Hand-over note after the visit to the pressworks group

They shift press tools between halls, and today every move waits for a hired heavy truck. They want a radio-driven battery tug with a gooseneck trailer, rated at 40 t, with one operator walking beside it. They would take about five a year for their plants.

What they need:
- Tools measure up to 2.3 x 1.3 m. The crane sets a 40 t tool's centre within 80 mm of the mark sideways and 150 mm lengthwise.
- The deck stays below 600 mm, even when driving, because of hook height.
- Coupled and straight, the outfit may be 7.2 m long and 1.8 m wide. The tug must turn 80 degrees to either side under the trailer.
- Speed is at least 0.4 m/s loaded and 0.8 m/s empty. Halls join by short ramps of 3%.
- A shift has 15 loaded moves of 200 m. Recharging takes ten hours at most, from an ordinary 230 V, 16 A socket.
- Loaded trailers are left standing while the tug fetches another. Taking or leaving one may last 30 s, with nobody between the two.
- Empty, tug and trailer together may weigh 6.5 t, the limit of their transport between sites.
- If the power dies in a gangway, they must be able to free the tug for towing and work the coupling by hand.
- It has to stop for people ahead of it, and the electrics follow EN 1175.

It works indoors on concrete with joints, some oil and grinding dust.

Making cost should stay under 100,000 euro, as they compare us with hiring.

Our shop is a plate and welding shop with a small machine shop. The boring mill takes work up to 1.5 m, so no complete frame goes on it. At five a year there is no money for dies or patterns.

**Design reasoning**

**Where the pull comes from**

1. *Let the tool press on the tug.* With 40 t aboard, the outfit weighs 45.5 t, or 446 kN. Rolling at 2% asks 8.9 kN and a 3% ramp adds 13.4, so 22.3 kN in all. A drawbar tractor on a friction of 0.25 would need 89 kN of its own weight. That is 9 t, over the 6.5 t limit. I put the trailer's wheels 3,960 mm behind the coupling instead. A centred tool then presses it with 392 x 980/3,960 = 97 kN, and the trailer adds about 10. With the tool 150 mm ahead this becomes 122 kN.

2. *Two driven wheels just behind the coupling.* They stand 85 mm behind it and steer by their speed difference, which saves a steering gear. Each has a 5 kW motor, a 100:1 planetary wheel drive and a 400 mm wheel.
   - The ramp asks 22.3 x 0.2/2 = 2,230 N m a wheel. The drives give 1,800 rated and 2,700 at peak, and the gearbox takes 3,500. Ramps must therefore be short.
   - At the worst load each wheel bears (122 + 27)/2 = 75 kN at most, of 88.

3. *A heavy battery in the nose.* Brakes of 2,300 N m a wheel hold 23 kN. In reverse, at the raised coupling's 715 mm, they lift the nose with 16.4 kN m. Against this stand the centred load, 107 x 0.085 = 9.1 kN m, and the 830 kg battery 915 mm ahead of the axle, 7.5 kN m. With the frame ahead of the axle, about 25 kN m hold the nose under 40 t, but only 18 under 10 t. As a peak pull forward lifts it with 27 x 0.715 = 19.3, the control must limit the pull under light tools; that isn't worked out yet. A lithium battery would cost more and need ballast beside it, so the cost aim and the balance both choose lead-acid. A twin-wheel castor on a slewing ring carries the nose. Its wheels rock, so the tug stands on three points.

**Coupling without hands**

4. *A ball that rises into a socket.* A locking jaw needs an actuator and a lock sensor. Here the load's centre always lies ahead of the trailer's wheels, so on level ground at least 92 kN keeps a 40 t trailer down. A 70 mm ball of 42CrMo4 under a bronze socket is enough. Without the 20 mm bore for the socket's screw, 3,534 mm² bear the load, at 122,000/3,534 = 35 MPa, where such bronze yields at 130 or more.

5. *200 mm of lift.* From its drawn height the ball sinks 140 mm and rises 60. The trailer's legs land after 48 mm, and the lowered ball passes about 30 mm under the parked socket. The tug's rear cover is 50 mm lower than the front one, so it fits under the neck too.

6. *Two cylinders, four posts.* The motors, brakes and encoders leave 78 mm between them, too little for a central 130 mm cylinder. One therefore stands ahead and one behind. Two 110 mm bores carry 122 kN at 64 bar. The relief valve opens at 90 bar, or 171 kN, so a trailer that presses harder stays on its legs. Four 60 mm posts of C45 take the pull: 27 kN x (715 - 399) mm/4 = 2.1 kN m each, or 100 MPa, of 305 at yield.

**A low trailer that lets the tug turn**

7. *Tubes under plate.* A 2.3 m tool, spread over its length and standing 150 mm ahead, bends the deck with 225 kN m. Five 200 x 100 x 10 tubes carry that at 178 MPa before the 15 mm deck plate helps. A shorter 40 t tool bends it more, at worst with 112 x 2.83 = 317 kN m, or about 250 MPa, of 355 at yield. A solid slab at the same stress would be 72 mm thick and weigh 2.5 t, against 1.1 t for tubes and plate. That would break the mass limit.

8. *Eight wheels on two rockers.* Each rocker holds four 390 x 135 wheels on one axle line and rocks 3 degrees. With the ball, this makes three supports. A fixed axle could let a floor joint throw the load onto half the wheels. At the worst placing, a rocker bears 208 kN and a wheel 5,300 kg, of 6,100. A second axle line would scrub in turns. A 40 t tool tips the trailer once its centre lies more than 10 x 3,960/392 = 101 mm behind the wheels, so a bar 40 mm high keeps tools from overhanging the deck's end. Its front stands 440 mm behind the wheels. Against it, a tool with its centre at mid-length tips the trailer only if it is shorter than 2 x (440 - 101) = 678 mm.

9. *A triangular neck with a hollow front.* The tug's tail corners swing at a radius of 1,143 mm. The riser's two leaves stand 1,325 mm from the ball, with a sloping knee above. Just ahead of the knee the 12 mm skins carry about 50 MPa.

**Stopping, power and lines**

10. *Two separate stop channels.* Either takes the torque off, drops the contactor and closes the brakes. A laser scanner looks forward. An inductive switch beside the ball sees the neck, and pressure transmitters read the load. A lever behind the left pane frees both brakes. The hydraulic pack has a hand pump and a valve override. As a 3% ramp outpulls the rolling drag by 13.4 - 8.9 = 4.5 kN, two loose rubber chocks come with the trailer, and must hold its wheels on the downhill side before the lever is pulled. They are 60 mm high, to pass under the rockers 80 mm above the floor, and lie on the deck between the gussets, where no tool reaches. The model doesn't have them. A tug without a trailer can roll there too, and its skirts, 40 mm above the floor, keep chocks out, so the towing vehicle must hold it before the lever is pulled.

11. *Lines.* Power cables cross the drive bay on the right and signals on the left, through grommets. Two hoses run from the pack to the front cylinder and on to the rear one. Only the neck switch's coiled lead follows the lift. No line runs to the trailer.

**Making five a year**

- Frames, neck and rockers: S355 plate, laser- or plasma-cut, then welded. Deck tubes, end bar and legs are sawn stock.
- Drive bay: short enough for the boring mill, so the guides' seats are bored in one set-up after welding.
- Drive webs, fork lugs, axle plates and rockers: bored loose and welded on mandrels, with about 0.3 mm of play for gearboxes, axles and the pins' journals.
- Nose, trays and bridge cover: folded S235 sheet.
- Tread covers: 5 mm aluminium, punched and embossed on the turret.
- Ball, pins, axles, posts and socket: turned or sawn from bar.
- Bought: drives, wheels, bearings, cylinders, pack, battery, charger, switchgear, chocks.

**Assembly and service**

1. Weld and bore the drive bay, build the frame outward from it, and paint.
2. Fit charger, brake lever, panes and controls while the bays are empty.
3. Bolt wheels to their drives and lift them in from below; then the castor.
4. Fit guides, cylinders and motors, then the lift plate with posts and ball.
5. Fit the bridge cover, electrics, pack and battery; close the hood and covers.
6. Weld neck and deck upside down, with the knee last, then the end bar onto the deck. Fit socket and rockers, then back the tug under the parked trailer and raise the ball into the socket.

For a tyre change the tug is hoisted, the motor comes out past the cylinders and the wheel drive drops out below. This is slow, and it is the price of closed side walls. Before anyone reaches under the tug, it must rest on stands.

**Check against the brief**

- 40 t at the stated placing: wheels, drives and lift met by calculation. Welds, and the rocker bushes' edge pressure, estimated close to their 140 MPa limit, must be worked out before the proof load, and the bushes lengthened if they exceed it.
- Tool size: met; 2.73 x 1.47 m of deck is clear between the end bar and the neck's gussets, enough even with the tool at the crane's limits.
- Deck height: met; 512 mm at its front end with the lift up.
- Length and width: met; 6.44 m, with 0.76 left for a bumper at the tail, and 1.58 m over the lashing rings.
- Turning: met without the tail's bumper; 90 degrees each way, to be checked again once its depth is set.
- Speed: met; 0.5 m/s loaded and 1.0 empty.
- 3% ramp: met at peak torque only. The ramps' length must be asked for and set against the time that the motors bear it. A 5% ramp would ask 31 kN, more than the 27 that the drives give at peak.
- Shift: met by estimate. At 70% efficiency 15 rounds use about 12 kWh of 26.9, and recharging at 50 A takes about 6 h, without the tapering end of the charge; the charger's curve must show that this fits into the 10 h.
- Taking or leaving a trailer: to be tested; the full stroke takes 20 s at 10 mm/s, which leaves 10 s to line up or drive off.
- Mass: met; 5.5 t, estimated.
- Oil and dust: to be tested; the wheel bearings and the slewing ring are sealed.
- Freeing and lowering by hand: provided, to be tested.
- Stopping for people, and EN 1175: missed in reverse, and otherwise to be tested. The scanner has no field in reverse, so that the tug can always back away; the operator must watch there. Before release it must also get pressure-sensitive bumpers that stop it, on the tug's tail and, by radio link, on the trailer's. The model doesn't have them. Their depth and a slower reverse have to be worked out together, as they take from the tail's swing clearance and from the 10 s for lining up.
- Cost: not costed; parts and shop hours must be added up before release. Lead-acid cells, stock tube, cut plate and catalogue drives serve it.

Weak spots still open: no sensor sees a tool standing off the middle line, and the trailer has no brakes of its own; the buyer must say whether a painted mark and the tug's brakes will do, or the rockers need load sensors and brakes. A parked trailer leans 0.7 degrees onto the front edges of its legs, with up to 122 x 3,960/2,460 = 196 kN, so their soles must be set at that angle. Without a latch no load may be set down behind its wheels; if the buyer can't keep to that, the coupling needs one.

design.py (build123d, millimetres) builds the pieces and their assembly, and ends with product, the parts list, where each made piece names the folder of its shop programs. Its other words: bodies: what moves as one, the first standing still; joins: how the copies of a body hold; joints: a tree, each at 0 in the pose drawn; lifts_off: kept on by its weight, or free to be pulled out; stops: copies that meet at the end of a range; couples: gears, screws, belts and cables; followers: pushed along until they touch; rolls: how it runs on the floor; cables: drawn only; order: each copy with the way it comes from, and how far; show: about six seconds of the product at work; along: threaded on before the wire is fixed; carries: the load of its use; yearly: how many are made in a year; spec: the ratings, loads, sizes and flows of such a product; turn: leaves its place by turning; drives: what moves each axis; tools: tool points with their payload; unit: two parts of one bought reducer or screw. Part 1 of 5:

FILE: design.py
"""Radio-driven 40 t battery tug with a lifting ball coupling and a gooseneck trailer.

The origin is on the floor under the coupling ball. Tug and trailer each have a frame of their own about it, x forward and y to the left.
Plates are drawn flat, from z = 0 to their thickness; round pieces stand along z.
"""

import math

from build123d import *


HEADING = -28
RIGHT, LEFT = SIDES = (-1, 1)
UP, DOWN = (Align.CENTER, Align.CENTER, Align.MIN), (Align.CENTER, Align.CENTER, Align.MAX)
PITCH = {3: 0.5, 4: 0.7, 5: 0.8, 6: 1, 8: 1.25, 10: 1.5, 12: 1.75, 16: 2, 20: 2.5}  # ISO coarse threads
CLEAR = {3: 3.2, 4: 4.5, 5: 5.5, 6: 6.6, 8: 9, 10: 11, 12: 13.5, 16: 17.5, 20: 21}  # clearance holes
SINK = {12: (20, 13), 16: (34, 21)}  # counterbores: diameter, depth; the M16 one takes a washer
CONE = {6: 13.5, 8: 18}  # countersinks for ISO 10642
LEAD = 1  # lead-in chamfers
EDGE_BREAK, FILLED_HOLE = 0.5, 300  # ground off the cut edges that a hand meets; round holes up to this size take a screw, grommet or unit
SKIRT_THREAD, END_THREAD, SOCKET_THREAD, ARM_THREAD, PIN_THREAD, POST_THREAD, HOIST_THREAD = 22, 24, 24, 20, 30, 30, 30  # depths of blind threads
SHEET, SHEET_R, CORNER_GAP = 4, 4, 0.3  # folded steel sheet, its inside radius, and the root gap of a welded corner
WELD_PLAY = 0.3  # in bores that are finished before welding; the jig holds them in line to 0.2

# ---- Tug: skin
TAIL, STEP, SHOULDER, NOSE = -940, 335, 1630, 1960
HALF, SKIRT, LOW_TOP, TOP = 650, 40, 550, 600
WALL = 12
INNER = HALF - WALL
NOSE_T, NOSE_R, NOSE_ANGLE, NOSE_LAP = 10, 12, 46, 2
HOOD_T, HOOD_R, HOOD_TOP, HOOD_GAP = 5, 6, 480, 14
HOOD_SCREWS_FRONT = [(-180, 455), (180, 455)]
HOOD_SCREWS_CHEEK = [(45, 135), (45, 440)]  # along the cheek from the shoulder, height
VENTS, VENT_PITCH, VENT_W, VENT_H, VENT_AT = 9, 31, 11, 108, (230, 135)
VENT_WINDOW = (290, 130)  # in the wall behind the vents
SEAM_SLOTS, SEAM_W = [(SKIRT, 85), (185, 330)], 12
WINDOW, WINDOW_R, HOOD_WINDOW, HOOD_WINDOW_R = (260, 215), 15, (290, 245), 5
SIDE_WINDOW, TAIL_WINDOW, NOSE_WINDOW = (1290, 272), (385, 300), (0, 268)
PANE, PANE_T, PANE_R, PANE_SCREWS, PANE_HOLE = (310, 255), 4, 5, (284, 170), 7
POCKET, POCKET_AT, POCKET_DEEP = (170, 95), (1300, 533), 34
LAMP_X, STOP_X, TAIL_LAMP, PANEL_HOLE = 1255, 1335, (0, 390), 22.3
LAMP_PLATE, LAMP_WELL = 70, 40  # the tail lamp clamps 6 mm at most, so it sits on a sheet behind the wall
FRAME, FRAME_SCREWS, PANEL_AT = (525, 245), (500, 215), (642, 432)
TRAY, TRAY_DEEP, TRAY_GAP = (460, 185), 80, 2
INLET_X, RESET_X, KEY_X, ISOLATOR_X = 500, 575, 645, 740
INLET_HOLE, INLET_SCREWS = 50, (60, 60)  # IEC 60309 16 A panel inlet
ISOLATOR_HOLE, ISOLATOR_SCREWS = 24, (84, 0)
TYPE_PLATE, TYPE_PLATE_T, TYPE_PLATE_AT = (120, 120), 1, (972, 495)
EYE_AT, HOIST_AT = (1573, 540), (-880, 495)  # a hoist ring in front, and a thread for one behind
HOIST_BOSS = (50, 45)
COVER_T, COVER_HALF = 5, 635
COVER_INSET = INNER - COVER_HALF
LEDGE_W, LEDGE_T = 20, 6  # widens the top of the walls, for the covers to lap over
SEAL_W, SEAL_T, SEAL_GAP, SEAL_INSET = 8, 4.5, 3, 5  # foam tape under the covers, squeezed by a third when they lie on their tabs
RIM, LOW_RIM = (z - COVER_T - SEAL_GAP for z in (TOP, LOW_TOP))
TREAD, TREAD_H, TREAD_PITCH, TREAD_MARGIN = (40, 6), 2, 72, 55
HANDLE, HANDLE_HOLE = (135, 45), (125, 35)
FRONT_HANDLES = [(x, s * 530) for x in (695, 1420) for s in SIDES]
REAR_HANDLES = [(-640, s * 510) for s in SIDES]
TAB, TAB_T, TAB_HOLE = (45, 50), 10, 30  # cover tabs, on the ledges
SCREW_INSET = LEDGE_W + TAB_HOLE
FRONT_TABS_X, REAR_TABS_X, END_TABS_Y = (430, 1050, 1500), (-850, -380), (-200, 200)

# ---- Tug: frame
BULKHEAD, FLOOR = 15, 10
FLOOR_TOP = SKIRT + FLOOR
BAY_REAR, BAY_FRONT, BATTERY_BAY_FRONT = -300, 340, 1240  # faces of the drive bay and of the battery bay
INNER_WEB_Y, INNER_WEB_END, INNER_WEB_TOP = 430, 1740, 490  # beside the battery they rise to the cover, and keep its gas from isolator, inlet and charger
INNER_WEB_WINDOWS, INNER_WEB_WINDOW = (640, 970, 1480), (240, 170)
GROMMET_HOLE, HOSE_HOLE, GROMMET_WALL = 60, 80, 6
CHANNEL, PHASE_WAY, BRAKE_WAY, RELEASE_WAY, HOSE_WAY = (255, 309), (250, 200), (90, 200), (250, 112), (5, 100)  # cable ways in the bulkheads: y, z
TURN_X, HIGH_WAY, LOW_WAY, PACK_WAY = 395, 432, 200, (405, 100)  # cable ways in the inner webs
WEB_T, WEB_Y, WEB_TOP = 30, 345, 385  # drive webs: outer face
SHELF_T, SHELF_EDGE, SPOT_FACE = 40, 120, (132, 1)  # the guides stand on spot faces: diameter, depth
CABLE_GUIDE, CABLE_GUIDE_EYE, CABLE_GUIDES = (110, 90), 70, [(RIGHT, 1120, LOW_WAY), (LEFT, 1120, HIGH_WAY), (LEFT, 1480, HIGH_WAY)]  # side, x, z
DRAIN, REAR_DRAINS, FRONT_DRAINS = 10, [(-914, 300), (-365, 590)], [(385, 380), (1000, 600)]  # on both sides

# ---- Traction
AXLE_X = -85  # behind the ball: the nose is held down with 18 kN m under 10 t and 25 under 40 t, against 17 when braking in reverse
TYRE_D, TYRE_W, TYRE_OFFSET, RATIO = 400, 250, 25, 100
AXLE_Z = TYRE_D / 2
DRIVE_PILOT, DRIVE_PILOT_L, DRIVE_PCD, DRIVE_BOLTS = 250, 12, 285, 12
DRIVE_SEAT = DRIVE_PILOT + WELD_PLAY
HUB_PILOT, HUB_FACE, HUB_PCD, WHEEL_BOLTS, DISC_T = 220, 80, 255, 10, 20
MOTOR_D, MOTOR_L, MOTOR_SPIGOT, MOTOR_PCD, MOTOR_FLANGE_T, MOTOR_SHAFT = 185, 200, 180, 210, 15, 28
MOTOR_TAIL = -DRIVE_PILOT_L - MOTOR_L
MOTOR_TIP, GLAND_PITCH, GLAND_OUT = 28, 24, 140
BRAKE_D, BRAKE_L, BRAKE_PCD, BRAKE_BORE, BRAKE_FLANGE, BRAKE_DISC, BRAKE_PLATE, BRAKE_HUB, BRAKE_GAP = 148, 63.9, 132, 25, 9, 10, 8, 25, 0.4
BRAKE_SEAL, BRAKE_YOKE, BRAKE_LEAD = (4, 32), 40, 54  # along the brake: its cover ring, its release yoke and its lead
YOKE_REACH, YOKE_ARM, YOKE_PIN, SHEATH_STOP, SHEATH_D, WIRE_D = 130, (20, 12), 8, (14, 15), 6, 2  # the Bowden cable pulls along the axle, this far ahead of the yoke's pins
RELEASE_AT, RELEASE_SCREWS, RELEASE = (1340, 330), (120, 0), (100, 44, 45)  # the lever that frees both brakes, on the inner web behind the left pane
ENCODER_D, ENCODER_L, ENCODER_BORE, ENCODER_PLATE, ENCODER_SEAT, ENCODER_HUB_L = 58, 30, 12, 2, 20, 24
ROTOR_END = MOTOR_TAIL - BRAKE_L - ENCODER_SEAT

# ---- Lift
BRIDGE_REAR, BRIDGE_FRONT, BRIDGE_HALF, BRIDGE_TOP = -272, 332, 632, 607  # it passes the walls at 6, which takes no finger
BRIDGE_GAP, BRIDGE_SCREW_Y, SKIRT_SCREW_Y, SKIRT_SCREW_Z = 9, 510, 380, 570
BRIDGE_SKIRT, FRONT_SKIRT = 135, 75  # fully raised, their edges are still 18 and 8 inside the well
SKIRT_NOTCH = (704, 62)  # where the rear skirt comes down over the shelf and the cylinder: width, and the depth that is left
APRON_HALF, APRON_T, APRON_TOP, APRON_RISE, APRON_PLAY = 620, 3, 598, 75, 0.5  # hangs loose over that notch, and stays on the cylinder's flange while the bridge sinks on
LIFT_DOWN, LIFT_PARK, LIFT_UP = 140, 48, 60  # the ball passes 30 under the parked socket; the legs land; the legs clear the ground by 65
LIFT_PLATE, LIFT_T = (526, 420), 50
LIFT_TOP = BRIDGE_TOP - SHEET
ARM_W, ARM_PLAY = 40, 0.5
SKIRT_WASHER, SKIRT_SPIGOT = (30, 2), (18, SHEET + ARM_PLAY)  # diameter and thickness; the spigot seats on an arm through a side skirt, or carries the apron
ARM_X, ARM_L = (LIFT_PLATE[0] - ARM_W) / 2, BRIDGE_HALF - SHEET - ARM_PLAY - LIFT_PLATE[1] / 2
SKIRT_PAD = 30
RAM_X, POST_Y, SEAT = 220, 160, 8
FLOAT_SEAT, FLOAT_HOLE, POST_WASHER = 63, 20, (30, 17, 3)  # the front posts find their place before they are screwed tight
POST_PLAY = 0.06  # as ground; chromed, the posts are 60 f7, and take all the drawbar force
ROD_SEAT, ROD_HOLE, ROD_SCREW = 10.5, 22, (20, 30, 22)  # each rod pushes through a spherical washer; its shoulder screw leaves the plate 1 of play sideways and 0.3 upward
SWIVEL_D, SWIVEL_H, SWIVEL_R, SWIVEL_BORES, SWIVEL_CUP = 36, 11.2, 27, (21, 23.2), (31, 7.5)  # spherical washer and conical seat DIN 6319 for M20
RAM_BORE, RAM_D, RAM_ROD, RAM_FLANGE, RAM_FLANGE_T, RAM_SCREWS, RAM_L = 110, 130, 56, 150, 18, (120, 120), 275
VALVE_BLOCK, VALVE_BLOCK_X = (56, 80, 40), 18  # under each cylinder
PORT_D, PORT_PITCH, PORT_L, OIL_WAY = 13.16, 1.337, 12, 6  # G1/4 ports to ISO 1179
HOSE_PITCH, HOSE_Z, HOSE_END, HOSE_BEND, SENSOR_L = 32, 90, 50, 75, 50  # compact DN6 hose to EN 857
SHAFT = 60  # posts, rocker pins and axles
SHAFT_PLAY, PIN_PLAY = 0.05, 0.04  # off spigots, and off pins and axles
BUSH_D, BUSH_L = 65, 30  # wrapped bush ISO 3547
POST_L = 350
GUIDE_D, GUIDE_L, GUIDE_FLANGE, GUIDE_FLANGE_T, GUIDE_PCD, GUIDE_BORE = 85, 125, 130, 15, 108, 62
SWITCH_Z, SWITCH_D, SWITCH_L, SWITCH_GAP = (80, 260), 18, 105, 4
SEAT_SWITCH_AT, SEAT_SWITCH_Z, SEAT_SWITCH_D, SEAT_SWITCH_L, SEAT_NUT = (-82, 0), 637, 30, 95, (36, 5)  # 8 under the neck, 4 to 12 as it tilts; its range of 15 ends with the ball 3 inside the socket's bore
SEAT_SWITCH_HOLE, SEAT_NUT_HOLE = 31, 46
RAMS = [(s * RAM_X, 0) for s in SIDES]
POSTS = [(x, s * POST_Y) for x, _ in RAMS for s in SIDES]
FIXED_SEATS, FLOAT_SEATS = POSTS[:2], POSTS[2:]

# ---- Coupling: the ball stands on the lift and rises into a socket in the neck
BALL_D, BALL_Z, BALL_PLAY = 70, 655, 0.1
PIN_WAIST, PIN_CONE, PIN_ROOT, PIN_COLLAR, PIN_COLLAR_T = 48, 30, 3, 76, 10
PIN_SHANK, PIN_SHANK_L, PIN_SEAT = 60, 34, 35
SOCKET_RIM, SOCKET_RIM_T, SOCKET_BOTTOM = 120, 14.5, 630
SOCKET_D, SOCKET_TOP, SOCKET_SEAT, FUNNEL, BOSS_D = 110, 715, 706, (117, 15), 130

# ---- Nose castor
CASTOR_X, TRAIL, CASTOR_WELL = 1510, 60, 480
CASTOR_WHEEL, CASTOR_BEARING = (250, 80), (40, 80, 18)  # bearing 6208
FORK_D, FORK_T, FORK_Z, FORK_SPIGOT, RING_RECESS, RING_PLAY = 270, 27, 275, 3, 2, 0.2  # both rings lie on milled seats
RING_D, RING_RACE, RING_BORE, RING_H, RING_STEP, RING_OUTER_PCD, RING_INNER_PCD = 320, 240, 160, 40, 5, 285, 195
CASTOR_SEAT_D, CASTOR_SEAT_T, CASTOR_SEAT_Z = 400, 30, FORK_Z + FORK_T + RING_STEP + RING_H - RING_RECESS
CASTOR_DECK_Z, CASTOR_DECK_T, CASTOR_DECK_HOLE = CASTOR_SEAT_Z + CASTOR_SEAT_T, 25, 320
BLOCK, BLOCK_BOTTOM, BLOCK_TOP, BLOCK_PLAY = (90, 80), 90, 272.4, 1
CASTOR_PIN, CASTOR_PIN_Z, CASTOR_BUSH_D, CASTOR_HEAD, CASTOR_HEAD_T, CASTOR_SPACER_T = 30, 185, 34, 52, 6, 5
LUG_T, LUG_W = 20, 70
CASTOR_AXLE_Z = CASTOR_WHEEL[0] / 2
CASTOR_TRACK = BLOCK[1] + 2 * CASTOR_SPACER_T + CASTOR_WHEEL[1]
CASTOR_AXLE_L = CASTOR_TRACK + CASTOR_WHEEL[1] - 0.5
CASTOR_PIN_L = BLOCK[0] + 2 * (BLOCK_PLAY + LUG_T) + 0.5
CASTOR_ROCK = 4  # the block's shoulder meets the fork

# ---- Battery, electrics and power pack
BATTERY, BATTERY_X, BATTERY_CELLS, BATTERY_POSTS = (810, 840, 440), 830, (4, 6), [(-240, 300), (-330, 130)]
BATTERY_TOP = FLOOR_TOP + BATTERY[2]
CLAMP, CLAMP_T, CLAMP_HOLE, CLAMP_X, BATTERY_STOP, BATTERY_STOP_Y = (50, 60), 20, 40, (650, 1010), (40, 120), 150
SIDE_STOP_T, SIDE_STOP_Z = 6, 90  # on the inner webs; they leave the tray 4 each way, so its rim stays under the clamps
FAN, FAN_T, FAN_HOLE, FAN_SCREWS, FAN_AT = 120, 38, 114, (105, 105), (350, 520)  # draws the charging gas from under the cover
EQUIPMENT_PLATE, EQUIPMENT_AT, EQUIPMENT_T, EQUIPMENT_SCREWS = (500, 970), (-650, 140), 12, (460, 850)
EQUIPMENT_TOP = FLOOR_TOP + EQUIPMENT_T
FOOT = 6  # thickness of every unit's foot
INVERTERS, INVERTER_SCREWS = [(-620, s * PHASE_WAY[0]) for s in SIDES], (212, 145)
CONTACTOR_AT, CONTACTOR_SCREWS = (-640, 0), (0, 90)
FUSE_AT, FUSE_PAD, FUSE_SCREWS = (447, 270), 12, (120, 0)  # the main fuse stands on the battery
PUMP_FUSE_AT, CHARGE_FUSE_AT = (-815, -230), (730, 350)
CONTROL_FUSE_AT, CONTROL_FUSE_SCREWS = (-665, -100), (54, 0)
CONVERTER_AT, CONVERTER_SCREWS = (-815, 0), (90, 180)
RELAY_AT, RELAY_SCREWS = (-790, 545), (125, 0)
RECEIVER_AT, RECEIVER_SCREWS = (-790, 420), (140, 0)
AERIAL, AERIAL_Z = (80, 22, 6), 355  # on each side pane
CHARGER_AT, CHARGER_SCREWS = (740, -540), (340, 110)
EARTH_AT, EARTH_WASHER, LUG_RING, LUG_BARREL = (455, -556), 0.7, 0.8, (21.5, 2)
HORN_AT, HORN_SCREWS = (1830, 290), (0, 70)
CONNECTOR_AT, CONNECTOR_SCREWS = (0, 530), (140, 0)
PACK_AT, PACK_SCREWS, PACK_SCREW_X = (1210, 535), (0, 136), -25  # its hand pump and override lie behind the left pane, where the neck never comes
BRACKET_X, BRACKET_Z, BRACKET_FOOT, BRACKET_SHELF, BRACKET_W, BRACKET_SCREWS = 1815, 165, 55, 130, 180, (0, 120)
SCANNER_X, SCANNER_SCREWS = 1890, (0, 70)
BOARD, BOARD_T, BOARD_AT, STANDOFF = (200, 130), 1.6, (-555, 490), 12
BOARD_HOLES = [(x, s * 59) for x in (-94, 0, 94) for s in SIDES]
PLUGS = {**{name: (x, 47) for name, x in (("supply", -78), ("channel B", -56), ("right brake", -32), ("left brake", -14), ("coils", 40), ("channel A", 68))},
         **{name: (x, -50) for name, x in (("receiver", -79), ("right inverter", -61), ("left inverter", -39), ("scanner", -18), ("panel", 6), ("lift", 36), ("lamps", 70))}}
PLUG_ROWS, PLUG_LEADS, LEAD_PITCH = sorted({y for _, y in PLUGS.values()}), {"coils": 3, "lamps": 4, "panel": 2, "lift": 5}, 6
LID, LID_T, LID_DEEP, LID_POST, LID_SLOT = (214, 144), 2, 40, 30, (174, 16)  # keeps drips off the board
LID_HOLES, LID_Z = [at for at in BOARD_HOLES if at[0]], STANDOFF + BOARD_T + LID_POST
RUN_LIGHT, PIPE_D, PIPE_L = (21, 2), 3, 30  # a light pipe shows the running light through the lid

# ---- Trailer: neck
NECK_BACK, NECK_HALF, NECK_TIP, TIP_HALF, NECK_TOP, NECK_UNDER = -1490, 650, 110, 60, 895, 645
NECK_SKIN, NECK_SIDE, NECK_WEB = 12, 15, 20
VEE, KNEE, RISER = 12, 1115, 1325  # the hollow front: each leaf's angle, and its distance from the ball at the knee and at the riser
DIAPHRAGM_X, DIAPHRAGM_HOLE, VENT_HOLE, RIB_L = -550, 100, 20, 200
KNEE_DIAPHRAGM = KNEE - NECK_SIDE - NECK_SKIN  # the rear diaphragms stand along the knee and hold its fold
WEB_SLOT_END = -150  # behind here the web reaches through the underside, and is welded to it from outside
GUSSET_FRONT, GUSSET_L, GUSSET_TOP, GUSSET_BEVEL = -1295, 400, 690, 90
NECK_ROOT, TIP_BACK = NECK_BACK + NECK_WEB, NECK_TIP - NECK_SIDE
TAPER = math.atan2(NECK_HALF - TIP_HALF, TIP_BACK - NECK_BACK)

# ---- Trailer: deck
DECK_TAIL, DECK_HALF, DECK_BOTTOM, DECK_T, CAP_T = -4470, 755, 260, 15, 5
TUBE_W, TUBE_H, TUBE_WALL, TUBE_R, TUBE_VENT, TUBE_VENT_AT = 100, 200, 10, 20, 6, 100  # EN 10219 hollow section
FRAME_TOP = DECK_BOTTOM + TUBE_H
DECK_TOP = FRAME_TOP + DECK_T
EDGE_Y, TUBE_END = DECK_HALF - TUBE_W / 2, DECK_TAIL + CAP_T
MAIN_Y, CROSS_X, CROSS_T = 480, (-3050, -2550, -2050), 15
LEG_X, LEG_Y, LEG_CLEAR, LEG_PLATE, LEG_PLATE_T, SOLE_T = -1600, 695, 30, (260, 120), 15, 10
LASHING_X, LASHING_Z = (-1700, -3700), 426
DECK_BAR, DECK_BAR_INSET = (30, 40), 15  # width and height; it keeps tools from overhanging the deck's end, and the inset leaves room for its fillets

# ---- Trailer: running gear
GEAR_X, ROCKER_BOTTOM = -3960, 80
GEAR_Y = EDGE_Y / 2
TRAILER_WHEEL, TRAILER_BEARING = (390, 135), (60, 130, 31)  # bearing 6312
GEAR_Z, PIVOT_Z, ROCKER_SHOULDER, ROCKER_HUMP, ROCKER_CROWN = TRAILER_WHEEL[0] / 2, 330, 242, (120, 300), 560
ROCK, ROCKER_STOP, ROCKER_STOP_T = 3, (80, 58), 25  # the crown's slopes lie flat on the stops at 3 degrees
ROCKER_IN, ROCKER_END_T, ROCKER_WEB_T, AXLE_PLATE_T = 404, 20, 20, 50
ROCKER_BUSH_D = 70  # filament-wound bush; its wall follows the tilt of the stub pin
THRUST_D, THRUST_T, SHIM_T, ROCKER_PLAY = 110, 3, 3, 0.5  # the shims are picked from 1 to 6 to leave this play
PIN_BODY, PIN_BODY_PLAY, PIN_LOCK = 80, 0.1, (13, 8)  # a stub pin in each axle plate, and the hole that its screw enters
SPACER_D, SPACER_T, SPACER_PLAY = 76, 4, 1
WHEEL_GAP = SPACER_T + SPACER_PLAY
ROCKER_PITCH = ROCKER_WEB_T + 2 * TRAILER_WHEEL[1] + 3 * WHEEL_GAP
ROCKER_W, AXLE_PLATE_W = 2 * ROCKER_PITCH + ROCKER_WEB_T, EDGE_Y - TUBE_W
GEAR_BAY = ROCKER_IN / 2 + ROCKER_END_T + THRUST_T + SHIM_T + ROCKER_PLAY  # from the axle to each axle plate
KEEPER, KEEPER_T, KEEPER_SCREWS, KEEPER_DEEP, KEEPER_SLOT, KEEPER_END = (100, 30), 8, (60, 0), 8, 8.4, 16  # axle keeper after DIN 15058
KEEPER_OFF = SHAFT / 2 - KEEPER_DEEP + KEEPER[1] / 2
TRAILER_AXLE_L = 640  # its plain end stops just inside the outer web
JOURNAL_L = GEAR_BAY - ROCKER_IN / 2


# ---- Patterns and small helpers
def grid(span, at=(0, 0)):
    """The corners of a screw pattern; a span of 0 gives a pair."""
    return [(at[0] + x, at[1] + y) for x in sorted({-span[0] / 2, span[0] / 2}) for y in sorted({-span[1] / 2, span[1] / 2})]


def circle(pcd, count, at=(0, 0), start=None):
    """A bolt circle that straddles the axes unless a start angle is given."""
    turns = [math.radians(360 * k / count + (180 / count if start is None else start)) for k in range(count)]
    return [(at[0] + pcd / 2 * math.cos(a), at[1] + pcd / 2 * math.sin(a)) for a in turns]


def both(points):
    """A half outline on either side and its mirror image."""
    return [*points, *[(x, -y) for x, y in reversed(points) if y]]


def aim(at, way, x=None):
    """The place whose z points along way."""
    return Location(Plane(at, x_dir=x, z_dir=way))


def holes(points, d):
    """Round holes in the sketch at hand."""
    with Locations(points):
        Circle(d / 2, mode=Mode.SUBTRACT)


def section(*points):
    """A half section, (radius, z), for a revolve about z."""
    with BuildSketch(Plane.XZ) as half:
        Polygon(*points, align=None)
    return half.sketch


def tapped(d, deep):
    """A blind tapped hole that runs down from the origin, drilled three pitches past its thread."""
    with BuildPart() as hole:
        Cylinder(d / 2, deep, align=DOWN)
        Cylinder(round(d - PITCH[d], 1) / 2, deep + 3 * PITCH[d], align=DOWN)
    return hole.part


def lead_in(part, d, top_only=False):
    """Chamfers the mouths of the bores of one diameter."""
    mouths = part.edges().filter_by(GeomType.CIRCLE).filter_by(lambda e: abs(e.radius - d / 2) < 0.001)
    chamfer(mouths.group_by(Axis.Z)[-1] if top_only else mouths, LEAD)


def open_rim(wire):
    return len(wire.edges()) > 1 or wire.length > math.pi * FILLED_HOLE


def break_edges(faces, but=()):
    """Breaks the outlines and openings of faces."""
    edges = [edge for face in faces for wire in face.wires() if open_rim(wire) for edge in wire.edges()]
    chamfer([edge for edge in edges if edges.count(edge) == 1 and edge not in but], EDGE_BREAK)


def top_of(part):
    return part.faces().sort_by(Axis.Z)[-1:]


def underside_of(part):
    return part.faces().sort_by(Axis.Z)[:1]


def both_faces(part):
    return [*top_of(part), *underside_of(part)]


def nose_faces(part, t):
    """The outer and inner faces of an upright sheet of thickness t that is folded round the nose."""
    return part.faces().group_by(lambda face: round(face.bounding_box().size.Z))[-1].filter_by(lambda face: face.area > (t + LEAD) * face.bounding_box().size.Z or face.geom_type == GeomType.CYLINDER)


def beside(path, gap):
    """The line that runs a gap to the left of a path of straights."""
    points = [Vector(*p) for p in path]
    normals = [Vector(0, 0, 1).cross(b - a).normalized() for a, b in zip(points, points[1:])]
    return [tuple(p + (m + n) * (gap / (1 + m.dot(n))))[:2] for p, m, n in zip(points, [normals[0], *normals], [*normals, normals[-1]])]


def folded(path, t, r, plane=Plane.XY):
    """The section of a sheet that lies to the left of a path, with inside radius r at its folds."""
    other = beside(path, t)
    with BuildSketch(plane) as strip:
        Polygon(*path, *other[::-1], align=None)
        for k in range(1, len(path) - 1):
            a, b, c = (Vector(*p) for p in path[k - 1:k + 2])
            inside, outside = (other[k], path[k]) if (b - a).cross(c - b).Z > 0 else (path[k], other[k])
            fillet(strip.vertices().sort_by_distance(inside)[0], r)
            fillet(strip.vertices().sort_by_distance(outside)[0], r + t)
    return strip.sketch


def tray(size, deep, t=SHEET, closed=False):
    """A sheet tray with its floor on z = 0 and four sides folded up on a radius of one thickness; size and deep are inside. Closed, its sides meet, and the corners are welded."""
    with BuildPart() as box:
        for plane, across, along in ((Plane.XZ, *size), (Plane.YZ, *size[::-1])):
            half = across / 2 + t
            extrude(folded([(-half, deep + t), (-half, 0), (half, 0), (half, deep + t)], t, t, plane), along / 2 - t, both=True)
            if closed:
                with BuildSketch(plane):
                    with Locations(grid((across + t, 0), (0, 2 * t))):
                        Rectangle(t, deep - t, align=(Align.CENTER, Align.MIN))
                extrude(amount=along / 2 - CORNER_GAP, both=True)
    return box.part


# Holes by which thick plates are held in the welding jig and on the mill
TOOLING_D = CLEAR[6]
WEB_TOOLING, SHELF_TOOLING, LIFT_TOOLING = grid((560, 240), ((BAY_REAR + BAY_FRONT) / 2 - AXLE_X, 0)), grid((110, 560)), grid((160, 340))
AXLE_PLATE_TOOLING, ROCKER_END_TOOLING, ROCKER_WEB_TOOLING = grid((360, 110), (0, 25)), grid((300, 200), (0, -110)), grid((300, 100), (0, -35))
CASTOR_SEAT_TOOLING, FORK_TOOLING = circle(360, 4), grid((80, 110))

# ---- Tug frame. Side plates are drawn in x and z, cross plates in y and z.
NOSE_IN = NOSE - NOSE_T
CHEEK = Vector(math.cos(math.radians(NOSE_ANGLE)), math.sin(math.radians(NOSE_ANGLE)))
FRONT_HALF = INNER + NOSE_LAP - (NOSE_IN - SHOULDER) * CHEEK.Y / CHEEK.X
NOSE_LINE = both([(SHOULDER, -INNER - NOSE_LAP), (NOSE_IN, -FRONT_HALF)])  # the nose wall's inner face
NOSE_PATH = beside(NOSE_LINE, -NOSE_T)
HOOD_PATH = beside(both([tuple(Vector(*NOSE_LINE[0]) + CHEEK * HOOD_GAP)[:2], NOSE_LINE[1]]), -NOSE_T - HOOD_T)
PANEL_SCREWS = grid(FRAME_SCREWS, PANEL_AT)
CHANNELS = [(s * CHANNEL[0], CHANNEL[1]) for s in SIDES]
REAR_WAYS = [*CHANNELS, *[(s * y, z) for y, z in (PHASE_WAY, BRAKE_WAY) for s in SIDES]]
MIDDLE_WAYS = [*CHANNELS, *[(s * RELEASE_WAY[0], RELEASE_WAY[1]) for s in SIDES]]
WEB_WAYS = [(TURN_X, HIGH_WAY), (TURN_X, LOW_WAY)]
SWITCHES = [(POST_Y, z) for z in SWITCH_Z]
CLAMP_SCREWS, WEB_FEET = [(x, BATTERY_TOP + CLAMP_HOLE) for x in CLAMP_X], grid(FUSE_SCREWS, CHARGE_FUSE_AT) + grid(RELEASE_SCREWS, RELEASE_AT)
DRIVE_HOLES = circle(DRIVE_PCD, DRIVE_BOLTS, start=0)
BRACKET_FEET = grid(BRACKET_SCREWS, (BRACKET_X - BRACKET_FOOT + 18, 0))
PACK_FEET = grid(PACK_SCREWS, (PACK_AT[0] + PACK_SCREW_X, PACK_AT[1]))
FRONT_FLOOR_SCREWS = [*grid(CHARGER_SCREWS, CHARGER_AT), *grid(HORN_SCREWS, HORN_AT), *BRACKET_FEET]
FRONT_COVER_SCREWS = [*[(x, s * (INNER - SCREW_INSET)) for s in SIDES for x in FRONT_TABS_X], *[(NOSE_IN - SCREW_INSET, y) for y in END_TABS_Y]]
REAR_COVER_SCREWS = [*[(x, s * (INNER - SCREW_INSET)) for s in SIDES for x in REAR_TABS_X], *[(TAIL + WALL + SCREW_INSET, y) for y in END_TABS_Y]]
BOARD_POSTS = [(BOARD_AT[0] + x, BOARD_AT[1] + y) for x, y in BOARD_HOLES]
UNIT_FEET = [p for at, span in (*[(a, INVERTER_SCREWS) for a in INVERTERS], (CONTACTOR_AT, CONTACTOR_SCREWS), (PUMP_FUSE_AT, FUSE_SCREWS),
                                (CONTROL_FUSE_AT, CONTROL_FUSE_SCREWS), (CONVERTER_AT, CONVERTER_SCREWS), (RELAY_AT, RELAY_SCREWS), (RECEIVER_AT, RECEIVER_SCREWS)) for p in grid(span, at)]


def on_cheek(s, along, z, out=0):
    """A place on a cheek of the nose, measured from the shoulder and from the wall's inner face; its z points outward."""
    way, normal = Vector(CHEEK.X, -s * CHEEK.Y), Vector(CHEEK.Y, s * CHEEK.X)
    return aim(Vector(SHOULDER, s * (INNER + NOSE_LAP), z) + way * along + normal * out, normal, way)


def on_front(y, z, out=0):
    return aim((NOSE_IN + out, y, z), (1, 0, 0), (0, 1, 0))


def hood_screws(out):
    return [*[on_front(y, z, out) for y, z in HOOD_SCREWS_FRONT], *[on_cheek(s, a, z, out) for s in SIDES for a, z in HOOD_SCREWS_CHEEK]]


def nose_outline(rear, gap):
    """The plan inside the side walls and the nose wall, less a gap."""
    return beside(both([(rear, -INNER), (SHOULDER + NOSE_LAP * CHEEK.X / CHEEK.Y, -INNER), NOSE_LINE[1]]), gap)


def tail_outline(front, gap):
    """The plan inside the side walls and the tail wall, less a gap."""
    return both([(TAIL + WALL + gap, gap - INNER), (front, gap - INNER)])


def side_wall(s):
    """The right one has the opening for the control panel."""
    with BuildPart() as wall:
        with BuildSketch():
            Polygon((TAIL, SKIRT), (SHOULDER, SKIRT), (SHOULDER, RIM), (STEP, RIM), (STEP, LOW_TOP), (BRIDGE_REAR, LOW_TOP), (BRIDGE_REAR, LOW_RIM), (TAIL, LOW_RIM), align=None)
            with Locations(SIDE_WINDOW):
                RectangleRounded(*WINDOW, WINDOW_R, mode=Mode.SUBTRACT)
            with Locations(POCKET_AT):
                RectangleRounded(*POCKET, SHEET_R + 2, mode=Mode.SUBTRACT)
            holes(grid(PANE_SCREWS, SIDE_WINDOW), 6)
            holes([EYE_AT, HOIST_AT], CLEAR[20])
            if s == RIGHT:
                with Locations(PANEL_AT):
                    RectangleRounded(*[v + 2 * (SHEET + TRAY_GAP) for v in TRAY], SHEET_R + 2, mode=Mode.SUBTRACT)
                holes(PANEL_SCREWS, 6)
        extrude(amount=WALL)
        break_edges(both_faces(wall))
    return wall.part


def make_left_wall():
    return side_wall(LEFT)


def make_right_wall():
    return side_wall(RIGHT)


def make_tail_wall():
    with BuildPart() as wall:
        with BuildSketch():
            with Locations((0, (SKIRT + LOW_RIM) / 2)):
                Rectangle(2 * INNER, LOW_RIM - SKIRT)
            with Locations(TAIL_WINDOW):
                RectangleRounded(*WINDOW, WINDOW_R, mode=Mode.SUBTRACT)
            holes(grid(PANE_SCREWS, TAIL_WINDOW), 6)
            holes([TAIL_LAMP], LAMP_WELL)
        extrude(amount=WALL)
        break_edges(both_faces(wall))
    return wall.part


def make_lamp_plate():
    with BuildPart() as plate:
        with BuildSketch():
            RectangleRounded(LAMP_PLATE, LAMP_PLATE, 5)
            holes([(0, 0)], PANEL_HOLE)
        extrude(amount=SHEET)
    return plate.part


def make_hoist_boss():
    """Its face is z = 0, against the inside of the wall."""
    with BuildPart() as boss:
        Cylinder(HOIST_BOSS[0] / 2, HOIST_BOSS[1], align=DOWN)
        add(tapped(20, HOIST_THREAD), mode=Mode.SUBTRACT)
    return boss.part


def make_nose_wall():
    with BuildPart() as wall:
        extrude(folded(NOSE_PATH, NOSE_T, NOSE_R, Plane.XY.offset(SKIRT)), RIM - SKIRT)
        with BuildSketch(on_front(*NOSE_WINDOW)):
            RectangleRounded(*WINDOW, WINDOW_R)
        extrude(amount=NOSE_T, mode=Mode.SUBTRACT)
        with BuildSketch(*[on_cheek(s, *VENT_AT) for s in SIDES]):
            RectangleRounded(*VENT_WINDOW, WINDOW_R)
        extrude(amount=NOSE_T, mode=Mode.SUBTRACT)
        for low, high in SEAM_SLOTS:
            with Locations([on_cheek(s, 0, (low + high) / 2) for s in SIDES]):
                Box(2 * SEAM_W, high - low, 3 * NOSE_T, mode=Mode.SUBTRACT)
        with Locations(hood_screws(0)):
            Cylinder(4, 3 * NOSE_T, mode=Mode.SUBTRACT)
        inner_ends = [edge for edge in wall.edges() for s in SIDES if (box := (on_cheek(s, 0, 0).inverse() * edge).bounding_box()).max.X < SEAM_W + EDGE_BREAK and abs(box.center().Z) < EDGE_BREAK]
        break_edges(nose_faces(wall, NOSE_T), but=inner_ends)  # these lie in the welds to the side walls
    return wall.part


def make_nose_hood():
    with BuildPart() as hood:
        extrude(folded(HOOD_PATH, HOOD_T, HOOD_R, Plane.XY.offset(SKIRT)), HOOD_TOP - SKIRT)
        with BuildSketch(on_front(*NOSE_WINDOW)):
            RectangleRounded(*HOOD_WINDOW, HOOD_WINDOW_R)
        extrude(amount=2 * NOSE_T, mode=Mode.SUBTRACT)
        with BuildSketch(*[on_cheek(s, *VENT_AT) for s in SIDES]):
            with GridLocations(VENT_PITCH, 0, VENTS, 1):
                SlotOverall(VENT_H, VENT_W, rotation=90)
        extrude(amount=2 * NOSE_T, mode=Mode.SUBTRACT)
        with Locations(hood_screws(NOSE_T)):
            Cylinder(CLEAR[8] / 2, 3 * HOOD_T, mode=Mode.SUBTRACT)
        break_edges(nose_faces(hood, HOOD_T))
    return hood.part


def make_rear_bulkhead():
    with BuildPart() as plate:
        with BuildSketch():
            with Locations((0, (SKIRT + LOW_RIM) / 2)):
                Rectangle(2 * INNER, LOW_RIM - SKIRT)
            holes(REAR_WAYS, GROMMET_HOLE)
            holes(SWITCHES, SWITCH_D + 0.5)
        extrude(amount=BULKHEAD)
        break_edges(both_faces(plate))
    return plate.part


def make_middle_bulkhead():
    with BuildPart() as plate:
        with BuildSketch():
            with Locations((0, (SKIRT + RIM) / 2)):
                Rectangle(2 * INNER, RIM - SKIRT)
            holes(MIDDLE_WAYS, GROMMET_HOLE)
            holes([HOSE_WAY], HOSE_HOLE)
            holes([FAN_AT], FAN_HOLE)
            holes(grid(FAN_SCREWS, FAN_AT), 4)
            holes(grid(CONNECTOR_SCREWS, CONNECTOR_AT), 6)
        extrude(amount=BULKHEAD)
        break_edges(both_faces(plate))
    return plate.part


def make_front_bulkhead():
    with BuildPart() as plate:
        with BuildSketch():
            with Locations((0, (FLOOR_TOP + TOP - COVER_T) / 2)):
                Rectangle(2 * INNER_WEB_Y, TOP - COVER_T - FLOOR_TOP)
            with Locations([(s * INNER_WEB_Y / 2, INNER_WEB_TOP) for s in SIDES]):  # the fan draws air from the nose vents through these, and over the cells
                SlotOverall(240, 80, mode=Mode.SUBTRACT)
        extrude(amount=BULKHEAD)
    return plate.part


def make_inner_web():
    rear, front, top = BAY_FRONT + BULKHEAD, BATTERY_BAY_FRONT + BULKHEAD, TOP - COVER_T
    with BuildPart() as web:
        with BuildSketch():
            Polygon((rear, FLOOR_TOP), (INNER_WEB_END, FLOOR_TOP), (INNER_WEB_END, INNER_WEB_TOP), (front + top - INNER_WEB_TOP, INNER_WEB_TOP), (front, top), (rear, top), align=None)
            with Locations([(x, LOW_WAY + 20) for x in INNER_WEB_WINDOWS]):
                RectangleRounded(*INNER_WEB_WINDOW, 50, mode=Mode.SUBTRACT)
            holes([*WEB_WAYS, PACK_WAY], GROMMET_HOLE)
            holes(CLAMP_SCREWS, 8)
            holes(WEB_FEET, 6)
        extrude(amount=BULKHEAD)
    return web.part


def make_rear_floor():
    with BuildPart() as floor:
        with BuildSketch():
            Polygon(*tail_outline(BAY_REAR - BULKHEAD, 0), align=None)
            holes(grid(EQUIPMENT_SCREWS, EQUIPMENT_AT), 8)
            holes(both(REAR_DRAINS), DRAIN)
        extrude(amount=FLOOR)
        break_edges(underside_of(floor))
    return floor.part


def make_front_floor():
    with BuildPart() as floor:
        with BuildSketch() as plan:
            Polygon(*nose_outline(BAY_FRONT + BULKHEAD, 0), align=None)
            fillet(plan.vertices().group_by(Axis.X)[-1], NOSE_R + 3)
            holes([(CASTOR_X, 0)], CASTOR_WELL)
            holes([*FRONT_FLOOR_SCREWS, EARTH_AT], 6)
            holes(PACK_FEET, 10)
            holes(both(FRONT_DRAINS), DRAIN)
        extrude(amount=FLOOR)
        break_edges(underside_of(floor))
    return floor.part


def make_castor_deck():
    with BuildPart() as deck:
        with BuildSketch():
            Polygon(*both([(BATTERY_BAY_FRONT + BULKHEAD - CASTOR_X, INNER_WEB_Y), (INNER_WEB_END - CASTOR_X, INNER_WEB_Y)]), align=None)
            holes([(0, 0)], CASTOR_DECK_HOLE)
        extrude(amount=CASTOR_DECK_T)
    return deck.part


def make_castor_seat():
    """It lies under the deck, and the slewing ring in its recess."""
    with BuildPart() as seat:
        with BuildSketch():
            Circle(CASTOR_SEAT_D / 2)
            holes([(0, 0)], RING_RACE)
            holes(circle(RING_OUTER_PCD, 8), CLEAR[12])
            holes(CASTOR_SEAT_TOOLING, TOOLING_D)
        extrude(amount=CASTOR_SEAT_T)
        Cylinder((RING_D + RING_PLAY) / 2, RING_RECESS, align=UP, mode=Mode.SUBTRACT)
        chamfer(seat.edges().group_by(Axis.Z)[0].sort_by(SortBy.RADIUS)[-2], LEAD)
    return seat.part


def make_drive_web():
    """Drawn about the drive axle."""
    with BuildPart() as web:
        with BuildSketch():
            with Locations((BAY_REAR - AXLE_X, SKIRT - AXLE_Z)):
                Rectangle(BAY_FRONT - BAY_REAR, WEB_TOP - SKIRT, align=Align.MIN)
            holes([(0, 0)], DRIVE_SEAT)
            holes(DRIVE_HOLES, CLEAR[16])
            holes(WEB_TOOLING, TOOLING_D)
        extrude(amount=WEB_T)
        lead_in(web, DRIVE_SEAT)
        break_edges(both_faces(web))
    return web.part


GUIDE_SEATS = [(0, s * POST_Y) for s in SIDES]
GUIDE_SCREWS = [p for at in GUIDE_SEATS for p in circle(GUIDE_PCD, 4, at)]


def shelf(reach):
    """Carries one cylinder and two guides; drawn about the cylinder, with the bulkhead at x = reach."""
    with BuildPart() as plate:
        with BuildSketch():
            Polygon(*both([(SHELF_EDGE - RAM_X, WEB_Y - WEB_T), (reach, WEB_Y - WEB_T)]), align=None)
            holes([(0, 0)], RAM_D + 1)
            holes(GUIDE_SEATS, GUIDE_D)
            holes(grid(RAM_SCREWS), 12)
            holes(GUIDE_SCREWS, 10)
            holes(SHELF_TOOLING, TOOLING_D)
        extrude(amount=SHELF_T)
        with Locations([(x, y, SHELF_T) for x, y in GUIDE_SEATS]):
            Cylinder(SPOT_FACE[0] / 2, SPOT_FACE[1], align=DOWN, mode=Mode.SUBTRACT)
        lead_in(plate, RAM_D + 1, top_only=True)
        lead_in(plate, GUIDE_D, top_only=True)
    return plate.part


def make_rear_shelf():
    return shelf(-BAY_REAR - RAM_X)


def make_front_shelf():
    return shelf(BAY_FRONT - RAM_X)


def make_front_ledge():
    with BuildPart() as ledge:
        with BuildSketch() as plan:
            Polygon(*nose_outline(BAY_FRONT + BULKHEAD, 0), align=None)
            fillet(plan.vertices().group_by(Axis.X)[-1], NOSE_R)
            Polygon(*nose_outline(BAY_FRONT, LEDGE_W), align=None, mode=Mode.SUBTRACT)
        extrude(amount=LEDGE_T)
        break_edges(top_of(ledge))
    return ledge.part


def make_rear_ledge():
    with BuildPart() as ledge:
        with BuildSketch():
            Polygon(*tail_outline(BAY_REAR - BULKHEAD, 0), align=None)
            Polygon(*tail_outline(BAY_REAR, LEDGE_W), align=None, mode=Mode.SUBTRACT)
        extrude(amount=LEDGE_T)
        break_edges(top_of(ledge))
    return ledge.part


def make_cover_tab():
    with BuildPart() as tab:
        with BuildSketch() as plan:
            Rectangle(*TAB, align=(Align.MIN, Align.CENTER))
            fillet(plan.vertices().group_by(Axis.X)[-1], 10)
            holes([(TAB_HOLE, 0)], 6)
        extrude(amount=TAB_T)
    return tab.part


def make_cable_guide():
    """Drawn about its eye; it is welded on at -x."""
    with BuildPart() as guide:
        with BuildSketch() as plan:
            with Locations((-CABLE_GUIDE_EYE, 0)):
                Rectangle(*CABLE_GUIDE, align=(Align.MIN, Align.CENTER))
            fillet(plan.vertices().group_by(Axis.X)[-1], 25)
            holes([(0, 0)], GROMMET_HOLE)
        extrude(amount=BULKHEAD)
    return guide.part


def make_battery_stop(thick=FLOOR):
    with BuildPart() as stop:
        with BuildSketch():
            RectangleRounded(*BATTERY_STOP, 5)
        extrude(amount=thick)
    return stop.part


def make_side_stop():
    return make_battery_stop(SIDE_STOP_T)


def make_battery_clamp():
    """Drawn about its screw; it stands on the rim of the battery's tray."""
    with BuildPart() as clamp:
        with BuildSketch():
            with Locations((0, CLAMP[1] / 2 - CLAMP_HOLE)):
                RectangleRounded(*CLAMP, 5)
            holes([(0, 0)], CLEAR[8])
        extrude(amount=CLAMP_T)
    return clamp.part


# ---- Covers, panels and panes
FRONT_COVER, REAR_COVER = nose_outline(BAY_FRONT - 2, COVER_INSET), tail_outline(BRIDGE_REAR - BRIDGE_GAP, COVER_INSET)


def treads(outline, handles, screws):
    """(x, y, angle) of each tread bar: a grid of alternate slants that keeps clear of edges, handles and screws."""
    corners = [Vector(*p) for p in outline]
    rear, front = min(p.X for p in corners), max(p.X for p in corners)
    columns, rows = (int((v - 2 * TREAD_MARGIN) // TREAD_PITCH) + 1 for v in (front - rear, 2 * COVER_HALF))
    bars = [((rear + front) / 2 + (i - (columns - 1) / 2) * TREAD_PITCH, (j - (rows - 1) / 2) * TREAD_PITCH, 45 if (i + j) % 2 else -45) for i in range(columns) for j in range(rows)]
    return [(x, y, a) for x, y, a in bars
            if all((q - p).normalized().cross(Vector(x, y) - p).Z > TREAD[0] for p, q in zip(corners, [*corners[1:], corners[0]]))
            and all(abs(x - u) > HANDLE[0] / 2 + 28 or abs(y - v) > HANDLE[1] / 2 + 28 for u, v in handles)
            and all(math.dist((x, y), p) > TREAD[0] + 5 for p in screws)]


def tread_cover(outline, handles, screws):
    with BuildPart() as bar:
        with BuildSketch():
            Rectangle(*[v + 2 * TREAD_H for v in TREAD])
        extrude(amount=TREAD_H, taper=45)
    bars = treads(outline, handles, screws)
    with BuildPart() as cover:
        with BuildSketch():
            Polygon(*outline, align=None)
            with Locations(handles):
                Rectangle(*HANDLE_HOLE, mode=Mode.SUBTRACT)
        extrude(amount=COVER_T)
        chamfer(top_of(cover)[0].outer_wire().edges(), EDGE_BREAK)
        with Locations([(x, y, COVER_T) for x, y in screws]):
            CounterSinkHole(CLEAR[6] / 2, CONE[6] / 2, counter_sink_angle=90)
        for z, mode in ((COVER_T, Mode.ADD), (0, Mode.SUBTRACT)):
            with Locations([Location((x, y, z), a) for x, y, a in bars]):
                add(bar.part, mode=mode, clean=False)
    return cover.part


def make_front_cover():
    return tread_cover(FRONT_COVER, FRONT_HANDLES, FRONT_COVER_SCREWS)


def make_rear_cover():
    return tread_cover(REAR_COVER, REAR_HANDLES, REAR_COVER_SCREWS)


def cover_seal(outline):
    """A frame of foam tape on a ledge and a bulkhead; outline gives the plan of a bay, less a gap."""
    with BuildPart() as seal:
        with BuildSketch():
            Polygon(*outline(SEAL_INSET), align=None)
            Polygon(*outline(SEAL_INSET + SEAL_W), align=None, mode=Mode.SUBTRACT)
        extrude(amount=SEAL_T)
    return seal.part

def make_front_seal():
    return cover_seal(lambda gap: nose_outline(BAY_FRONT + gap, gap))


def make_rear_seal():
    return cover_seal(lambda gap: tail_outline(BAY_REAR - gap, gap))


def make_pane():
    with BuildPart() as pane:
        with BuildSketch():
            RectangleRounded(*PANE, PANE_R)
            holes(grid(PANE_SCREWS), PANE_HOLE)  # wide, for the acrylic to move with the heat
        extrude(amount=PANE_T)
    return pane.part


def make_type_plate():
    with BuildPart() as plate:
        with BuildSketch():
            RectangleRounded(*TYPE_PLATE, 3)
        extrude(amount=TYPE_PLATE_T)
    return plate.part


POCKET_HOLES = [(x - POCKET_AT[0], 0) for x in (LAMP_X, STOP_X)]
TRAY_HOLES = [((x - PANEL_AT[0], 0), d) for x, d in ((INLET_X, INLET_HOLE), (RESET_X, PANEL_HOLE), (KEY_X, PANEL_HOLE), (ISOLATOR_X, ISOLATOR_HOLE))]
INLET_FEET, ISOLATOR_FEET = grid(INLET_SCREWS, TRAY_HOLES[0][0]), grid(ISOLATOR_SCREWS, TRAY_HOLES[3][0])


def make_stop_pocket():
    with BuildPart() as pocket:
        add(tray(POCKET, POCKET_DEEP, closed=True))
        with Locations(POCKET_HOLES):
            Hole(PANEL_HOLE / 2)
    return pocket.part


def make_panel_tray():
    with BuildPart() as panel:
        add(tray(TRAY, TRAY_DEEP, closed=True))
        for at, d in TRAY_HOLES:
            with Locations(at):
                Hole(d / 2)
        with Locations(INLET_FEET + ISOLATOR_FEET):
            Hole(CLEAR[5] / 2)
    return panel.part


def make_panel_frame():
    with BuildPart() as frame:
        with BuildSketch():
            RectangleRounded(*FRAME, 5)
            RectangleRounded(*TRAY, SHEET_R, mode=Mode.SUBTRACT)
            holes(grid(FRAME_SCREWS), CLEAR[6])
        extrude(amount=SHEET)
        break_edges(top_of(frame))
    return frame.part


def make_equipment_plate():
    """Carries the switchgear and spreads the inverters' heat into the floor."""
    with BuildPart() as plate:
        with BuildSketch():
            with Locations(EQUIPMENT_AT):
                RectangleRounded(*EQUIPMENT_PLATE, 10)
            holes(grid(EQUIPMENT_SCREWS, EQUIPMENT_AT), CLEAR[8])
            holes(UNIT_FEET, 6)
            holes(BOARD_POSTS, 3)
        extrude(amount=EQUIPMENT_T)
    return plate.part


BRACKET_PATH = [(-BRACKET_FOOT, 0), (0, 0), (0, BRACKET_Z - FLOOR_TOP - SHEET), (BRACKET_SHELF, BRACKET_Z - FLOOR_TOP - SHEET)]
BRACKET_HOLES = [(x - BRACKET_X, y) for x, y in (*BRACKET_FEET, *grid(SCANNER_SCREWS, (SCANNER_X, 0)))]


def make_scanner_bracket():
    with BuildPart() as bracket:
        extrude(folded(BRACKET_PATH, SHEET, SHEET_R, Plane.XZ), BRACKET_W / 2, both=True)
        with Locations(BRACKET_HOLES):
            Hole(CLEAR[6] / 2)
    return bracket.part


def make_control_board():
    with BuildPart() as board:
        with BuildSketch():
            Rectangle(*BOARD)
            holes(BOARD_HOLES, CLEAR[3])
        extrude(amount=BOARD_T)
    return board.part


def make_board_lid():
    """Drawn upside down, as it is folded; the plugs pass through its two slots."""
    with BuildPart() as lid:
        add(tray(LID, LID_DEEP, LID_T))
        with BuildSketch():
            with Locations([(0, -y) for y in PLUG_ROWS]):
                SlotOverall(*LID_SLOT)
            with Locations(LID_HOLES):
                Circle(CLEAR[3] / 2)
            with Locations((RUN_LIGHT[0], -RUN_LIGHT[1])):
                Circle(CLEAR[PIPE_D] / 2)
        extrude(amount=LID_T, mode=Mode.SUBTRACT)
    return lid.part


# ---- Lift and coupling
BRIDGE_X = (BRIDGE_REAR + BRIDGE_FRONT) / 2
BRIDGE_IN = (BRIDGE_FRONT - BRIDGE_REAR - 2 * SHEET, 2 * (BRIDGE_HALF - SHEET))
BRIDGE_SCREWS = grid((2 * ARM_X, 2 * BRIDGE_SCREW_Y))
POST_TOP, SKIRT_PAD_T = LIFT_TOP - LIFT_T + SEAT, -BRIDGE_REAR - SHEET - LIFT_PLATE[0] / 2
ROD_TOP, SPIGOT_HOLE = LIFT_TOP - LIFT_T + ROD_SEAT - SWIVEL_H, SKIRT_SPIGOT[0] + APRON_PLAY


def make_lift_plate():
    with BuildPart() as plate:
        Box(*LIFT_PLATE, LIFT_T, align=UP)
        with Locations((0, 0, LIFT_T)):
            CounterBoreHole(CLEAR[16] / 2, PIN_SHANK / 2, PIN_SEAT)
        chamfer(plate.edges().group_by(Axis.Z)[-1].filter_by(GeomType.CIRCLE), LEAD)
        with Locations(LIFT_TOOLING):
            Hole(TOOLING_D / 2)
        with Locations(SEAT_SWITCH_AT):
            Hole(SEAT_SWITCH_HOLE / 2)
        for points, d in ((POSTS, FLOAT_HOLE), (RAMS, ROD_HOLE)):
            with Locations([(x, y, LIFT_T) for x, y in points]):
                CounterBoreHole(d / 2, SINK[16][0] / 2, SINK[16][1])
        for points, d, deep in ((FIXED_SEATS, SHAFT, SEAT), (FLOAT_SEATS, FLOAT_SEAT, SEAT), (RAMS, FLOAT_SEAT, ROD_SEAT)):
            with Locations(points):
                Cylinder(d / 2, deep, align=UP, mode=Mode.SUBTRACT)
        chamfer(plate.edges().group_by(Axis.Z)[0].filter_by(GeomType.CIRCLE).filter_by(lambda e: e.radius > SEAT_SWITCH_HOLE / 2 + LEAD), LEAD)
    return plate.part


def make_bridge_arm():
    """Runs along y from the lift plate's side, with its top on z = 0."""
    with BuildPart() as arm:
        Box(ARM_W, ARM_L, LIFT_T, align=(Align.CENTER, Align.MIN, Align.MAX))
        chamfer(arm.edges().filter_by(Axis.X).group_by(Axis.Z)[-1].sort_by(Axis.Y)[-1], SHEET_R)  # clears the cover's fold
        with Locations((0, BRIDGE_SCREW_Y - LIFT_PLATE[1] / 2)):
            add(tapped(12, ARM_THREAD), mode=Mode.SUBTRACT)
        with Locations(aim((0, ARM_L, SKIRT_SCREW_Z - LIFT_TOP), (0, 1, 0))):
            add(tapped(8, SKIRT_THREAD), mode=Mode.SUBTRACT)
        with Locations(aim((0, SKIRT_SCREW_Y - LIFT_PLATE[1] / 2, SKIRT_SCREW_Z - LIFT_TOP), (1, 0, 0))):
            Cylinder(4, ARM_W, mode=Mode.SUBTRACT)
    return arm.part


def make_skirt_pad():
    """Fills the gap between a rear arm and the cover's skirt."""
    return ring(SKIRT_PAD, CLEAR[8], SKIRT_PAD_T)


def make_bridge_cover():
    """Drawn upside down about the ball, as it is folded."""
    with BuildPart() as cover:
        with Locations((BRIDGE_X, 0)):
            add(tray(BRIDGE_IN, BRIDGE_SKIRT - SHEET))
        for x, wide, left in ((BRIDGE_FRONT, 2 * BRIDGE_HALF, FRONT_SKIRT), (BRIDGE_REAR, *SKIRT_NOTCH)):
            with Locations((x, 0, left)):
                Box(3 * SHEET, wide, BRIDGE_SKIRT, align=UP, mode=Mode.SUBTRACT)
        Hole(PIN_COLLAR / 2 + 1)
        with Locations(SEAT_SWITCH_AT):
            Hole(SEAT_NUT_HOLE / 2)
        with Locations(BRIDGE_SCREWS):
            Hole(CLEAR[12] / 2)
        with Locations([aim((BRIDGE_REAR, s * SKIRT_SCREW_Y, BRIDGE_TOP - SKIRT_SCREW_Z), (1, 0, 0)) for s in SIDES]):
            Cylinder(CLEAR[8] / 2, 3 * SHEET, mode=Mode.SUBTRACT)
        with Locations([aim((s * ARM_X, 0, BRIDGE_TOP - SKIRT_SCREW_Z), (0, 1, 0)) for s in SIDES]):
            Cylinder(SPIGOT_HOLE / 2, 3 * BRIDGE_HALF, mode=Mode.SUBTRACT)
    return cover.part


def make_rear_apron():
    """Drawn about the line of the skirt's screws; it hangs by the upper ends of its slots, and the skirt covers them from behind."""
    with BuildPart() as apron:
        with BuildSketch():
            with Locations((0, APRON_TOP - SKIRT_SCREW_Z)):
                RectangleRounded(2 * APRON_HALF, APRON_TOP - BRIDGE_TOP + BRIDGE_SKIRT, 5, align=(Align.CENTER, Align.MAX))
            with Locations(grid((2 * SKIRT_SCREW_Y, 0), (0, -APRON_RISE / 2))):
                SlotOverall(APRON_RISE + SKIRT_SPIGOT[0], SPIGOT_HOLE, rotation=90, mode=Mode.SUBTRACT)
        extrude(amount=APRON_T)
        break_edges(both_faces(apron))
    return apron.part


def make_skirt_washer():
    """The flange's underside is z = 0; its screw lies flush in it."""
    (d, t), (spigot, long) = SKIRT_WASHER, SKIRT_SPIGOT
    with BuildPart() as washer:
        Cylinder(d / 2, t, align=UP)
        chamfer(washer.edges().group_by(Axis.Z)[-1], LEAD)
        Cylinder(spigot / 2, long, align=DOWN)
        with Locations((0, 0, t)):
            CounterSinkHole(CLEAR[8] / 2, CONE[8] / 2, counter_sink_angle=90)
    return washer.part


def shaft(d, length):
    """A shaft that runs down from z = 0, with a lead-in at each end."""
    with BuildPart() as bar:
        Cylinder(d / 2, length, align=DOWN)
        chamfer(bar.edges().filter_by(GeomType.CIRCLE), LEAD)
    return bar.part


def make_guide_post():
    with BuildPart() as post:
        add(shaft(SHAFT - POST_PLAY, POST_L))
        add(tapped(16, POST_THREAD), mode=Mode.SUBTRACT)
    return post.part


def make_guide_housing():
    """The flange's underside is z = 0; a bush is pressed into each end."""
    top, bottom, r = GUIDE_FLANGE_T, GUIDE_FLANGE_T - GUIDE_L, (GUIDE_D - SHAFT_PLAY) / 2
    seat, bore, flange = BUSH_D / 2, GUIDE_BORE / 2, GUIDE_FLANGE / 2
    with BuildPart() as housing:
        revolve(section((seat + LEAD, top), (flange - LEAD, top), (flange, top - LEAD), (flange, 0), (r, 0), (r, bottom + LEAD), (r - LEAD, bottom), (seat + LEAD, bottom),
                        (seat, bottom + LEAD), (seat, bottom + BUSH_L), (bore, bottom + BUSH_L), (bore, top - BUSH_L), (seat, top - BUSH_L), (seat, top - LEAD)))
        with Locations(circle(GUIDE_PCD, 4)):
            Hole(CLEAR[10] / 2)
    return housing.part


BALL_R = (BALL_D - BALL_PLAY) / 2
BALL_END = (BALL_R * math.cos(math.radians(PIN_CONE)), -BALL_R * math.sin(math.radians(PIN_CONE)))  # where the ball runs into its cone
WAIST_Z = BALL_END[1] - (BALL_END[0] - PIN_WAIST / 2) / math.tan(math.radians(PIN_CONE))
COLLAR_Z, SHANK_R = LIFT_TOP - BALL_Z, (PIN_SHANK - SHAFT_PLAY) / 2
